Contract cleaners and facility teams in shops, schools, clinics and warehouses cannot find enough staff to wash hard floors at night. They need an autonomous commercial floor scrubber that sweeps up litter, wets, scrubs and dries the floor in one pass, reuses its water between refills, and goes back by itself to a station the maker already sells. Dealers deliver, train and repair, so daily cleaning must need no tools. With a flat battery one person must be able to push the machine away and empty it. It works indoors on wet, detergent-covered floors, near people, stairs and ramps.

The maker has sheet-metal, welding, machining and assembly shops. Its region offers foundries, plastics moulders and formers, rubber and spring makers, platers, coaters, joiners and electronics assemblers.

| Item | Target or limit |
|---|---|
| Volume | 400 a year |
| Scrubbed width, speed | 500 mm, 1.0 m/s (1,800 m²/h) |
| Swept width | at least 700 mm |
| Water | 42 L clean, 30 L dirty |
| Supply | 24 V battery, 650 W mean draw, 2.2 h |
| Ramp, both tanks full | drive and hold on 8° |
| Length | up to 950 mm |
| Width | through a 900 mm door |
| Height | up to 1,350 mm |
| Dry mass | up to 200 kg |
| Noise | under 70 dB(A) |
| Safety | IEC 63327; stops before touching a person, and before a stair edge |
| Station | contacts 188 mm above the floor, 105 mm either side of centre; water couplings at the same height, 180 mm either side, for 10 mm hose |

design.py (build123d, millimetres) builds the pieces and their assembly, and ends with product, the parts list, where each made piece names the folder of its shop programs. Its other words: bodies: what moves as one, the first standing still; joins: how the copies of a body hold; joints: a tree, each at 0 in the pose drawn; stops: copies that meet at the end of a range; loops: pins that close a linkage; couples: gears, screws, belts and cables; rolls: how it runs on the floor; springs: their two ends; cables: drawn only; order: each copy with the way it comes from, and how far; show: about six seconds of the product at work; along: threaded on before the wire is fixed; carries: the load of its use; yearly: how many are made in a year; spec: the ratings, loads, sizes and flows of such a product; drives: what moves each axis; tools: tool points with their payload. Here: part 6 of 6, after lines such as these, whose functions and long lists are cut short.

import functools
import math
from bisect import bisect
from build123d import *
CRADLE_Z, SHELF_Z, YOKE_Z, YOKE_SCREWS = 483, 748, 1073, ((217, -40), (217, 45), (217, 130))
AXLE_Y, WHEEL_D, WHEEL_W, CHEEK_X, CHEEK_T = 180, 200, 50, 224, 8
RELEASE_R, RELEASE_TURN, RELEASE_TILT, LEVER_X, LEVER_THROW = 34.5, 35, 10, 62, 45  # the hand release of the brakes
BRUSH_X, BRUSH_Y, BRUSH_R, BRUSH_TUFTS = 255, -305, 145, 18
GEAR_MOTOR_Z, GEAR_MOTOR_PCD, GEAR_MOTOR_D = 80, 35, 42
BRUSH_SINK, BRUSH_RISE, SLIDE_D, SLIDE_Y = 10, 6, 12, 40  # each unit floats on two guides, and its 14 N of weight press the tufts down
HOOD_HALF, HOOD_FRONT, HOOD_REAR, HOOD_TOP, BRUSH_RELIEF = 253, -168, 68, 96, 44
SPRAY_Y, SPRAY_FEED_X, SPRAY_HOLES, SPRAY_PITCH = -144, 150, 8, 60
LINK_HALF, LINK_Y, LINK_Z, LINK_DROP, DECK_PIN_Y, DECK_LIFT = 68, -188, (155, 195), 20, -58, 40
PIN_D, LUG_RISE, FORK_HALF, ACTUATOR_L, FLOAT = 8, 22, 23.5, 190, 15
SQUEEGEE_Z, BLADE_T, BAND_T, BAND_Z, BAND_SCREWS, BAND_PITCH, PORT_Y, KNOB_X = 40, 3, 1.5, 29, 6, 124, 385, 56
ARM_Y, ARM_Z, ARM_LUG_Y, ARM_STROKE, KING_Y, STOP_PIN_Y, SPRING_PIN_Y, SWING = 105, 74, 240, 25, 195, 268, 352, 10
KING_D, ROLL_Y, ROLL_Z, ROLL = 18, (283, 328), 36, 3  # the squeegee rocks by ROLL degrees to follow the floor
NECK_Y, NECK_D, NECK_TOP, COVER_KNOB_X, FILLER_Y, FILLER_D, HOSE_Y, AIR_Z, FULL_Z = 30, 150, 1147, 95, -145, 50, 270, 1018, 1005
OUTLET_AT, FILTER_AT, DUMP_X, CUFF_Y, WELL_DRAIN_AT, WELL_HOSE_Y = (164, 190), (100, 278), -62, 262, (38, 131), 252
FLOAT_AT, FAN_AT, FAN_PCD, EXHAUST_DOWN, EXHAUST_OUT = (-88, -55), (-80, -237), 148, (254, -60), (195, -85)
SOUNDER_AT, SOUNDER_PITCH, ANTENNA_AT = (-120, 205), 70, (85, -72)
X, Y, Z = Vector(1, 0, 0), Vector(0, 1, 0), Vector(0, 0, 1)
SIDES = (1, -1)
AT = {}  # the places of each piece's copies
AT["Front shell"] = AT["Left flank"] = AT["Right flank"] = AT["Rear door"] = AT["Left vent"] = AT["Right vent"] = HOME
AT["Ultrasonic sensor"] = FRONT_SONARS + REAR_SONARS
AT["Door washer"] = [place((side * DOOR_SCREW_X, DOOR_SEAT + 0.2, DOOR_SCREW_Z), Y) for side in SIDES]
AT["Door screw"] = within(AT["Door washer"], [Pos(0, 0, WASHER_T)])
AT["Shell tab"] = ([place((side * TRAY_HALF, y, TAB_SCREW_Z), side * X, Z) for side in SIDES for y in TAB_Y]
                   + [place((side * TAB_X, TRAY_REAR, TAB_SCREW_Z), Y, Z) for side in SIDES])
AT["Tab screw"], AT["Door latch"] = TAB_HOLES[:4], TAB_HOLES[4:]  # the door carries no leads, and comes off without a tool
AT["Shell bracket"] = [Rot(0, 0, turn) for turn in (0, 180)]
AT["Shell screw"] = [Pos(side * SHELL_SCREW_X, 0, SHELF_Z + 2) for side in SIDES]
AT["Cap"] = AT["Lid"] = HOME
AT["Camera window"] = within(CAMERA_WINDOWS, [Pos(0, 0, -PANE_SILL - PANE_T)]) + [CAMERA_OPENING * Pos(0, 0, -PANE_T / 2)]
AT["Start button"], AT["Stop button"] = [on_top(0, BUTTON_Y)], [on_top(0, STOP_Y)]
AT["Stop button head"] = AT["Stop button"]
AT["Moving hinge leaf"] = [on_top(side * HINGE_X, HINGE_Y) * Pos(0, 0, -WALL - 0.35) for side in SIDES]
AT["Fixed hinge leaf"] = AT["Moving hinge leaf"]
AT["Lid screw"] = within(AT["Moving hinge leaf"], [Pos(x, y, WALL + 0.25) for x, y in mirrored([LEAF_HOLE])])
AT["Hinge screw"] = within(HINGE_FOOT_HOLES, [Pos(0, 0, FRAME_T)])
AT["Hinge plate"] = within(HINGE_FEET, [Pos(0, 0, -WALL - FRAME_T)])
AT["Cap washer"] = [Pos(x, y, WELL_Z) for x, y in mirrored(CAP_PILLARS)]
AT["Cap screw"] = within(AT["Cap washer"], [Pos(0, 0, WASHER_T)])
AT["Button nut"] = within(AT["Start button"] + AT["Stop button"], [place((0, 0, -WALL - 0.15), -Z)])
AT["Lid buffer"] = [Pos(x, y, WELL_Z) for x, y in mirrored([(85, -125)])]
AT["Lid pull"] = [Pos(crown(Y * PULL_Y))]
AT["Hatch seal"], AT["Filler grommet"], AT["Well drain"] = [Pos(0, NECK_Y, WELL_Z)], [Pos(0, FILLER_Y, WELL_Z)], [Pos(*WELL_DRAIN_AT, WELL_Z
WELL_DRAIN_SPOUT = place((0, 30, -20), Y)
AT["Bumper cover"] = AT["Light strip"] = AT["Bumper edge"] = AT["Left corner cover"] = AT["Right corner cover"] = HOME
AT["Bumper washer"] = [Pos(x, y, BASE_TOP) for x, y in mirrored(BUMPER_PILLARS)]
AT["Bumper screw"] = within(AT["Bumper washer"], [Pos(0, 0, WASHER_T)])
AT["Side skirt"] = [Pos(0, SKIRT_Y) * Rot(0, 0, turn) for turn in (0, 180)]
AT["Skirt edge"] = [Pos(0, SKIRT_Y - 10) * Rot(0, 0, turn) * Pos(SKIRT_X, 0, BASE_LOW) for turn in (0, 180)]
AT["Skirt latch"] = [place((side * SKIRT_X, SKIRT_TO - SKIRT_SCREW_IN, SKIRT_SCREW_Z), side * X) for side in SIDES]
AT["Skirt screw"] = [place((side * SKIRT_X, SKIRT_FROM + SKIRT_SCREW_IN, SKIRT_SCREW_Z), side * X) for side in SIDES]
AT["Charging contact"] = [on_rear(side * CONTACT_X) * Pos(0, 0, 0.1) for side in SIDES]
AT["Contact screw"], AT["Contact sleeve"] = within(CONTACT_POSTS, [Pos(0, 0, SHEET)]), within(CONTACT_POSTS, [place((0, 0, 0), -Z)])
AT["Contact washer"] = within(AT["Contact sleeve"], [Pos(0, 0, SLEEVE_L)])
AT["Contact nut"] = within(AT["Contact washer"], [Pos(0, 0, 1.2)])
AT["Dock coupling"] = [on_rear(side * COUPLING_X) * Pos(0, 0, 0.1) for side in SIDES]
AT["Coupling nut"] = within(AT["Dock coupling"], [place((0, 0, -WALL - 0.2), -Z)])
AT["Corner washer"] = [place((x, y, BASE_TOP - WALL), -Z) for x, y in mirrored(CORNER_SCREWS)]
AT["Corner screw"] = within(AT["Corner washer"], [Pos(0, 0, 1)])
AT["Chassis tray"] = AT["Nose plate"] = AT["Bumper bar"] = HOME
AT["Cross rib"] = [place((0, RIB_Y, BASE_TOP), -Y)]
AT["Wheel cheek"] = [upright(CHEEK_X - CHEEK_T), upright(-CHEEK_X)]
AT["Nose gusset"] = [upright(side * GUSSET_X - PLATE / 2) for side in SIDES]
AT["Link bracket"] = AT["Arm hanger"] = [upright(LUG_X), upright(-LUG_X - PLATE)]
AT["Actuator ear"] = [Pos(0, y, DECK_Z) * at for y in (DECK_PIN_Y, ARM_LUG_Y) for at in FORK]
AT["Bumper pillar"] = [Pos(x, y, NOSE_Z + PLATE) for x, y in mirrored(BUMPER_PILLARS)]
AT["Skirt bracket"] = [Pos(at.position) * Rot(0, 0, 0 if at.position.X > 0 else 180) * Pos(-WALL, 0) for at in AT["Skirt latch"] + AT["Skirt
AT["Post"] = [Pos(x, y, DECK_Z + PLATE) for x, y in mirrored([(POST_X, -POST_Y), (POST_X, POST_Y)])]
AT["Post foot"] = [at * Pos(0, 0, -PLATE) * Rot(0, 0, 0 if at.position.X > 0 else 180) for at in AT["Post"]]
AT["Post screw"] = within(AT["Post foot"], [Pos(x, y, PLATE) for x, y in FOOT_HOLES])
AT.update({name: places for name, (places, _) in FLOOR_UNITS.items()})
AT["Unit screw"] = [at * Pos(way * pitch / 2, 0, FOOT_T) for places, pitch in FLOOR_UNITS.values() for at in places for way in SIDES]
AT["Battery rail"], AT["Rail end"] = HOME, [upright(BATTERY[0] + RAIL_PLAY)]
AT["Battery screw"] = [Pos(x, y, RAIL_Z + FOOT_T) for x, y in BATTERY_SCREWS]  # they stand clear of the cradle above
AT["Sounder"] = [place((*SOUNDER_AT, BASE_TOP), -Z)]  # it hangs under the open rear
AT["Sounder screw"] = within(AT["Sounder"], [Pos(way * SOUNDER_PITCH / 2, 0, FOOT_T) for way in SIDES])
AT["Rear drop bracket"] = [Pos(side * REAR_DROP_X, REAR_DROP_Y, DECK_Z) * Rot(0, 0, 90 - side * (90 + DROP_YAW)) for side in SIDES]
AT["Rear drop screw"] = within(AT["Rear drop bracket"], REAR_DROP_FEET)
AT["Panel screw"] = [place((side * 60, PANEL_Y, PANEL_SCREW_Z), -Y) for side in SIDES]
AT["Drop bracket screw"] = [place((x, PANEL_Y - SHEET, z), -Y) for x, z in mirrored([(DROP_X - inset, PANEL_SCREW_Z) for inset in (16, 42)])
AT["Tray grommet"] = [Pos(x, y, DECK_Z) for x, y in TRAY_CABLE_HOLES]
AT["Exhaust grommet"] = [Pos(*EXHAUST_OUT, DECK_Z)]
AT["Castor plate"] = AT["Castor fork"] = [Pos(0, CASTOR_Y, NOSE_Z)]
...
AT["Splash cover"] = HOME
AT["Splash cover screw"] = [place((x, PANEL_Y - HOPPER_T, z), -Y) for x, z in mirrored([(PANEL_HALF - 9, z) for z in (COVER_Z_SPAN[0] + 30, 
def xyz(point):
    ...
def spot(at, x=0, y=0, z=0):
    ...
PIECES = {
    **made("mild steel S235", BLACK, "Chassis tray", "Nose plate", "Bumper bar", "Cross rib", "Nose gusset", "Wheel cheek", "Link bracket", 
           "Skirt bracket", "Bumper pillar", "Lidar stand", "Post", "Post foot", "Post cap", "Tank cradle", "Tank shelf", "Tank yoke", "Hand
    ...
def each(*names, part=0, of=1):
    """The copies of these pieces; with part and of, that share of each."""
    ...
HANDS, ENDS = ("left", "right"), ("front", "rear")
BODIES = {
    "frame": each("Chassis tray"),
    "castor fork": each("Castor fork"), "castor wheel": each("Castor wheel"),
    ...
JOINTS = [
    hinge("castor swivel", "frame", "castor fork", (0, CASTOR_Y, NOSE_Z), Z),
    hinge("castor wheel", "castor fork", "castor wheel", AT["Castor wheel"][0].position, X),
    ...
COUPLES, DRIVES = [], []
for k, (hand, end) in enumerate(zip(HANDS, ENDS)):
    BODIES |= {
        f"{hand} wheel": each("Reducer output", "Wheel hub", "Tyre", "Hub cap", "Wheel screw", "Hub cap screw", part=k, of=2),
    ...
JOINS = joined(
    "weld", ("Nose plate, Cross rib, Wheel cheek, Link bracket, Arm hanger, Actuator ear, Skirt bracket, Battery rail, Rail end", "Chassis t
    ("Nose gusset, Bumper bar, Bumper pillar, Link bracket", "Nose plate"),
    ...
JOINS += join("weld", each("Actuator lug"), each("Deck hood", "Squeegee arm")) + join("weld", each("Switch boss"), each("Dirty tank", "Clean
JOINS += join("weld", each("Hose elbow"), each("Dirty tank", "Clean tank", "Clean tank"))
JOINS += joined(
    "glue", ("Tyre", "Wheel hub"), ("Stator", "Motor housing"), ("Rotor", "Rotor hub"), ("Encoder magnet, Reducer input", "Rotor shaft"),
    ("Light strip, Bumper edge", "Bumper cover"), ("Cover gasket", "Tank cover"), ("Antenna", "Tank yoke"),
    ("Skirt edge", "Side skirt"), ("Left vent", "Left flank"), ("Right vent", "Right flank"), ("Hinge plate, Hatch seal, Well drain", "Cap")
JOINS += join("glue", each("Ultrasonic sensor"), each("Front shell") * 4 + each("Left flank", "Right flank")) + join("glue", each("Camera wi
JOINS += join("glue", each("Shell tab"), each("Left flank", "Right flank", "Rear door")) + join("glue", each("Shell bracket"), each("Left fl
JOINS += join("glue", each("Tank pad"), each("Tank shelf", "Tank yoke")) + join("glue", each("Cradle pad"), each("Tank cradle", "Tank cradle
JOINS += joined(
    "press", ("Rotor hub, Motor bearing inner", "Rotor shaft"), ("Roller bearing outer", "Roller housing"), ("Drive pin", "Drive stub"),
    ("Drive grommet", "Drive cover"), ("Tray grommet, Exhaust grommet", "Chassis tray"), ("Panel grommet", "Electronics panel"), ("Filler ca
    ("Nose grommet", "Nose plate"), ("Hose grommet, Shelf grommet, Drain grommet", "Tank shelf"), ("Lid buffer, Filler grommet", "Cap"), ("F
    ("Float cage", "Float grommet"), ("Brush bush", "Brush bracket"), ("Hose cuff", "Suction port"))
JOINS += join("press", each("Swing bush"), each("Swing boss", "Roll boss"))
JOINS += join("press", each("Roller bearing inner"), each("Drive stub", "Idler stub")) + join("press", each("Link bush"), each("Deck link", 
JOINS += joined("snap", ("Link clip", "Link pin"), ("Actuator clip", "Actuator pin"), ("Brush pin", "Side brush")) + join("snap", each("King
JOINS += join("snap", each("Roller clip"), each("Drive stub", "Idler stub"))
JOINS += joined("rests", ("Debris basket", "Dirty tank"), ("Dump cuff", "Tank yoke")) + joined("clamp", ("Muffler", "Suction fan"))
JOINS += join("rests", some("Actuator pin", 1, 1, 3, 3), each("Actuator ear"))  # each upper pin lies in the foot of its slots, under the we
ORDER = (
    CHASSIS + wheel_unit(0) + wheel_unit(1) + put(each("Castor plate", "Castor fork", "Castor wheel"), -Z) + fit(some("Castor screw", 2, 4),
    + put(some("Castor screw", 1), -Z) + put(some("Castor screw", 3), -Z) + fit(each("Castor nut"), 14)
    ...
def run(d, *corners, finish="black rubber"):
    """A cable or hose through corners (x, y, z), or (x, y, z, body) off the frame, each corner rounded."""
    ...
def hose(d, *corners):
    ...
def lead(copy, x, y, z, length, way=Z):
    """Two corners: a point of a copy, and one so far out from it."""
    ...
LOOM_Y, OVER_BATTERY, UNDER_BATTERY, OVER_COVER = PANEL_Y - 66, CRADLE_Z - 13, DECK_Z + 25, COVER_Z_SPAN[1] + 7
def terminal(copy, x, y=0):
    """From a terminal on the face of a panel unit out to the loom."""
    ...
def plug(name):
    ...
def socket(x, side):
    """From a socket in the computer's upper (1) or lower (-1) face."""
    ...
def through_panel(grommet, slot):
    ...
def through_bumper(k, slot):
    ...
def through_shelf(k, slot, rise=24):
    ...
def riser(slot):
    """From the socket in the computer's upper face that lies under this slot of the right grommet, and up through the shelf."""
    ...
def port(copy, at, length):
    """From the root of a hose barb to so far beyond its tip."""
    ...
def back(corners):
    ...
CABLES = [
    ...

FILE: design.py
    # cap and body
    run(4, *plug("start"), (140, LOOM_Y, 712), *through_shelf(0, 2), (135, -228, 800), (110, -225, 900), (70, -235, 1110), *back(lead("Start button-1", 0, 0, -30, -18))),
    run(5, *terminal("Safety relay-1", 20, 14), (90, LOOM_Y, 500), (156, LOOM_Y, 560), (156, LOOM_Y, 712), *through_shelf(0, 3), (150, -220, 800), (150, -200, 900),
        (162, -125, 1108), (162, 175, 1108), (95, 205, 1100), *back(lead("Stop button-1", 0, 0, -42, -26))),
    run(5, *riser(3), (-180, -240, 815), (-208, -150, 890), (-208, 240, 890), (-150, 248, 900), (-62, 250, 906), *back(lead("Touch screen-1", *SCREEN_SOCKET, -30))),
    run(4, *riser(2), (-172, -240, 810), (-208, -150, 880), (-208, 240, 880), (-150, 248, 870), (-70, 252, 842), (-50, 297, 842), *back(lead("Depth camera-3", *CAMERA_SOCKET, -15))),
    run(7, *terminal("Modem-1", 30, 15), (-40, LOOM_Y, 575), (150, LOOM_Y, 625), (150, LOOM_Y, 712), *through_shelf(0, 4, 40), (128, -232, 830), (118, -190, 900), (ANTENNA_AT[0], -165, YOKE_Z + 10),
        (ANTENNA_AT[0], ANTENNA_AT[1] - 27, YOKE_Z + 10)),
    # hoses: suction, air and exhaust
    hose(42, (0, PORT_Y, SQUEEGEE_Z + PORT_L - 20, "squeegee"), (0, PORT_Y, 118, "squeegee"), (0, 300, 250), (0, HOSE_Y, 420), spot(AT["Suction elbow"][0], 35, 0, ELBOW_REACH)),
    hose(42, spot(AT["Float cage"][0], *(Vector(AIR_SPOUT) + 18 * Y)), (FLOAT_AT[0], FAN_AT[1], DIRTY_TOP + AIR_SPOUT[2]), (*FAN_AT, SHELF_Z + FAN_TOP + 20), (*FAN_AT, SHELF_Z + FAN_TOP - 16)),
    hose(42, *lead("Muffler-1", 0, 0, 95, 130), (*EXHAUST_DOWN, 800), (*EXHAUST_DOWN, 470), (*EXHAUST_OUT, 330), (*EXHAUST_OUT, 205)),
    # feed: clean tank, strainer, right pump, valve, spray bar
    hose(14, *lead("Outlet barb-1", 0, 0, 20, 35), *back(port("Strainer-1", STRAINER_PORTS[0], 30))),
    hose(14, *port("Strainer-1", STRAINER_PORTS[1], 55), (30, 186, 392), (-268, 182, 400), (-268, 182, UNDER_BATTERY), (-278, -101, UNDER_BATTERY),
         (-278, -101, 400), *back(lead("Water pump-2", *PUMP_PORTS[0], 70))),
    hose(14, *lead("Water pump-2", *PUMP_PORTS[1], 60), (20, -75, 390), *back(lead("Solenoid valve-1", *VALVE_PORTS[0], 100))),
    hose(14, *lead("Solenoid valve-1", *VALVE_PORTS[1], 50), (SPRAY_FEED_X, -40, 340), (SPRAY_FEED_X, -40, 170), (SPRAY_FEED_X, SPRAY_Y, 170, "deck"),
         (SPRAY_FEED_X, SPRAY_Y, HOOD_TOP + 10, "deck")),
    # recycling: dirty tank, filter, valve, left pump, clean tank; the valve is shut unless the pump runs
    hose(14, *lead("Hose elbow-1", 25, 0, ELBOW_REACH, 60, X), *back(port("Recycling filter-1", FILTER_PORTS[0], 45))),
    hose(14, *port("Recycling filter-1", FILTER_PORTS[1], 62), (235, 255, 560), *back(lead("Solenoid valve-2", *VALVE_PORTS[0], 120))),
    hose(14, *lead("Solenoid valve-2", *VALVE_PORTS[1], 90), (268, 185, 430), (264, 125, 440), *back(lead("Water pump-1", *PUMP_PORTS[0], 90))),
    hose(14, *lead("Water pump-1", *PUMP_PORTS[1], 150), *back(lead("Hose elbow-3", 25, 0, ELBOW_REACH, 90, X))),
    # filling and draining at the dock
    hose(14, spot(AT["Dock coupling"][0], z=-18), (185, 197, 180), (185, 197, 285), (212, 215, 360), (205, 262, 450), (190, 262, 530),
         *back(lead("Hose elbow-2", 25, 0, ELBOW_REACH, 60, X))),
    hose(30, *lead("Drain elbow-1", 30, 0, ELBOW_REACH, 120, X), *back(lead("Drain pump-1", *PUMP_PORTS[0], 120))),
    hose(14, *lead("Drain pump-1", *PUMP_PORTS[1], 50), (-185, 202, 380), (-185, 202, 180), spot(AT["Dock coupling"][1], z=-18)),
    # draining without power: the dump hose is unhooked and lowered to a floor drain; the clean tank and the well run out under the chassis
    hose(30, *lead("Dump elbow-1", 24, 0, ELBOW_REACH, 50, X), (-45, 305, 520), (-245, 280, 520), (-225, 255, 700), (-170, 275, 830), *back(lead("Dump cuff-1", 0, 0, -22, -90))),
    hose(14, *port("Strainer-1", STRAINER_PORTS[2], 14), (30, 299, 276), (30, 299, 205)),
    hose(14, *port("Well drain-1", WELL_DRAIN_SPOUT, WELL_HOSE_Y - WELL_DRAIN_AT[1] - 30), (WELL_DRAIN_AT[0], WELL_HOSE_Y, 700), (31, 285, 560), (30, 316, 320), (30, 316, 205))]
for k, side in enumerate(SIDES):
    motor, n = MOTOR_ENDS[k].position, k + 1
    CABLES += [
        run(9, *terminal("Fuse block-1", (0, -20)[k], -16), *through_panel((3, 2)[k], (3, 0)[k]), (side * 47, -40, OVER_BATTERY), (side * 47, 205, OVER_BATTERY), (side * 47, 205, 205),
            (side * 55, AXLE_Y, WHEEL_D / 2 + GLAND_R), spot(UNITS[k], GLAND_R, 0, COVER_Z + 10)),
        run(8, spot(AT["Contact nut"][1 + k], z=6), (side * 80, 270, 182), (side * 57, 205, 182), (side * 57, 205, 400), (side * 120, 175, OVER_BATTERY),
            (CHARGE_X + side * 12, -35, OVER_BATTERY), (CHARGE_X + side * 12, -35, TERMINAL_Z), (CHARGE_X + side * 12, 0, TERMINAL_Z), finish=("black rubber", "#c0281e rubber")[k]),
        run(6, *terminal("Fuse block-1", 40, 16 * (1 - k)), *back(terminal(f"Roller driver-{n}", -40))),
        run(6, *terminal(f"Roller driver-{n}", 40 - 20 * k), *through_panel(4, 2 * k), (-98 + 5 * side, -150, 318), (-98 + 5 * side, -150, 200), (-98, motor.Y + 25, 190),
            (-98, motor.Y + 15, motor.Z, "deck"), (motor.X + 130, motor.Y + 15, motor.Z, "deck")),
        run(4, *plug(f"{HANDS[k]} brush"), (side * 45, LOOM_Y, 500), *through_bumper(k, 1 - k), (side * 130, BRUSH_Y, 192), (side * (BRUSH_X - GEAR_MOTOR_D / 2), BRUSH_Y, 188, f"{HANDS[k]} brush carrier")),
        run(3, *terminal("Safety relay-1", side * 54, -14), (side * 100, LOOM_Y - 6, 350), (side * 170, LOOM_Y - 6, 313), (side * 225, -275, 313),
            *back(lead(f"Drop sensor-{n}", -4, 0, DROP_T / 2, 20, -X))),
        run(4, (*spot(AT["Brake lever"][0], side * 3, 8, -3), "brake lever"), *lead("Lever base-1", side * 3, 8, 7, 67, Y), (side * 52, 222, 340), (side * 52, 213, 290),
            (side * 52, 213, 200), spot(AT["Cable adjuster"][k], z=32), (*spot(AT["Brake stirrup"][k], RELEASE_R, 0, -2.5), f"{HANDS[k]} release")),
        run(4, *riser(k), (-155 + 5 * k, -272, 880), (-110, -272, 930 + 8 * k), (-40, -262, 1000), (-40 + 5 * k, -235, 1092 + 12 * (1 - k)),
            *back(lead(f"Depth camera-{n}", *CAMERA_SOCKET, -55))),
        run(3, *socket(50 - 70 * k, 1), (side * 140, -316, OVER_COVER), *back(lead(f"Ultrasonic sensor-{n}", 0, 0, -18, -18))),
        run(3, *socket(60 - 135 * k, 1), (side * 212, -268, OVER_COVER), *back(lead(f"Ultrasonic sensor-{n + 2}", 0, 0, -18, -22))),
        run(3, *lead(f"Ultrasonic sensor-{n + 2}", -5, 0, -18, -12), (side * 282, -150, 480), (side * 290, 0, 400), (side * 286, 190, 345),
            *back(lead(f"Ultrasonic sensor-{n + 4}", 0, 0, -18, -22))),
        run(4, *plug(("dirty low", "dirty full")[k]), *through_shelf(0, k), (140 + 8 * k, -255, 790), (125, -200, 800), *back(lead(f"Level switch-{n}", 0, 0, 16, 20))),
        run(3, *plug(("clean low", "clean full")[k]), (186, LOOM_Y + 24, OVER_COVER), (222, -262, OVER_COVER), (258, -185, 705), *back(lead(f"Level switch-{n + 2}", 0, 0, 16, 24)))]

SCRUB = {"left brush": 720, "right brush": 720, "front roller": 1440, "rear roller": 1440}
product = {
    "name": "Autonomous floor scrubber",
    "yearly": 400,
    "pieces": PIECES,
    "bodies": BODIES,
    "joins": JOINS,
    "joints": JOINTS,
    "stops": [{"joint": "squeegee swing", "at": way * SWING, "between": ["Stop pin-1", "Follower plate-1"]} for way in SIDES]
    + [{"joint": "squeegee roll", "at": way * ROLL, "between": ["Squeegee carrier-1", lug]} for way, lug in zip(SIDES, each("Support lug"))]
    + [{"joint": f"{hand} brush float", "at": at, "between": [f"Brush bush-{4 * k + bush}", other]} for k, hand in enumerate(HANDS)
       for at, bush, other in ((-BRUSH_SINK, 1, f"Brush guide-{2 * k + 1}"), (BRUSH_RISE, 2, "Nose plate-1"))]
    + [{"joint": "lid", "at": 0, "between": ["Lid-1", "Lid buffer-1"]}, {"joint": "lid", "at": 90, "between": ["Moving hinge leaf-1", "Fixed hinge leaf-1"]}],
    "loops": [{"between": ["upper link", "deck"], "at": [0, DECK_PIN_Y, LINK_Z[1] - LINK_DROP], "axis": xyz(X)},
              {"between": ["deck rod", "deck"], "at": [0, DECK_PIN_Y, HOOD_TOP + LUG_RISE], "axis": xyz(X)},
              {"between": ["squeegee rod", "squeegee arm"], "at": [0, ARM_LUG_Y, HOOD_TOP + LUG_RISE], "axis": xyz(X)}],
    "couples": COUPLES,
    "springs": [{"copy": "Centring spring-1", "from": ["squeegee arm", spot(AT["Centring spring"][0])], "to": ["squeegee", spot(AT["Centring spring"][0], z=SPRING_L)]}],
    "drives": DRIVES,
    "rolls": {"along": xyz(-Y), "wheels": [["left wheel", "Tyre-1"], ["right wheel", "Tyre-2"], ["castor wheel", "Castor wheel-1"]]},
    # The payload is the water in the two tanks
    "tools": [{"on": "Clean tank-1", "at": [0, 5, (CRADLE_Z + SHELF_Z) / 2], "payload_kg": 42}, {"on": "Dirty tank-1", "at": [0, 75, (SHELF_Z + YOKE_Z) / 2], "payload_kg": 30}],
    "carries": [{"on": ["Tank cradle-1"], "newtons": 412}, {"on": ["Tank shelf-1"], "newtons": 294}],
    "cables": CABLES,
    "order": ORDER,
    "show": [{"move": {"deck lift": DECK_LIFT, "squeegee lift": ARM_STROKE, "lid": 80}, "seconds": 1.2},
             {"move": {"deck lift": 0, "squeegee lift": 0, "lid": 0}, "seconds": 1.2},
             {"light": True, "move": {"roll": 500, "squeegee swing": SWING / 2, **SCRUB}, "seconds": 1.8, "steady": True},
             {"move": {"roll": 1000, "squeegee swing": 0, **{name: 2 * turn for name, turn in SCRUB.items()}}, "seconds": 1.8, "steady": True}],
    # Mean draw at work: fan 270 W on its usual setting, rollers 180, wheels and brakes 90, side brushes 30, pumps and valve 20, computer and sensors 60
    "spec": {"size": [800, None, 1200], "grams": 180000, "volts": 24, "watts": 650, "run_hours": 2.2,
             "flows": [{"of": "water", "bar": 1, "in": spot(AT["Spray nipple"][0], z=20), "out": spot(SPRAY_JETS[0], z=-0.5), "bore": 1.5},
                       {"of": "air", "bar": 0.1, "in": spot(AT["Suction elbow"][0], 44, 0, ELBOW_REACH), "out": spot(AT["Float cage"][0], *(Vector(AIR_SPOUT) + 4 * Y)),
                        "open": {"float": 0}, "shut": {"float": BALL_LIFT}, "bore": 25}]}}
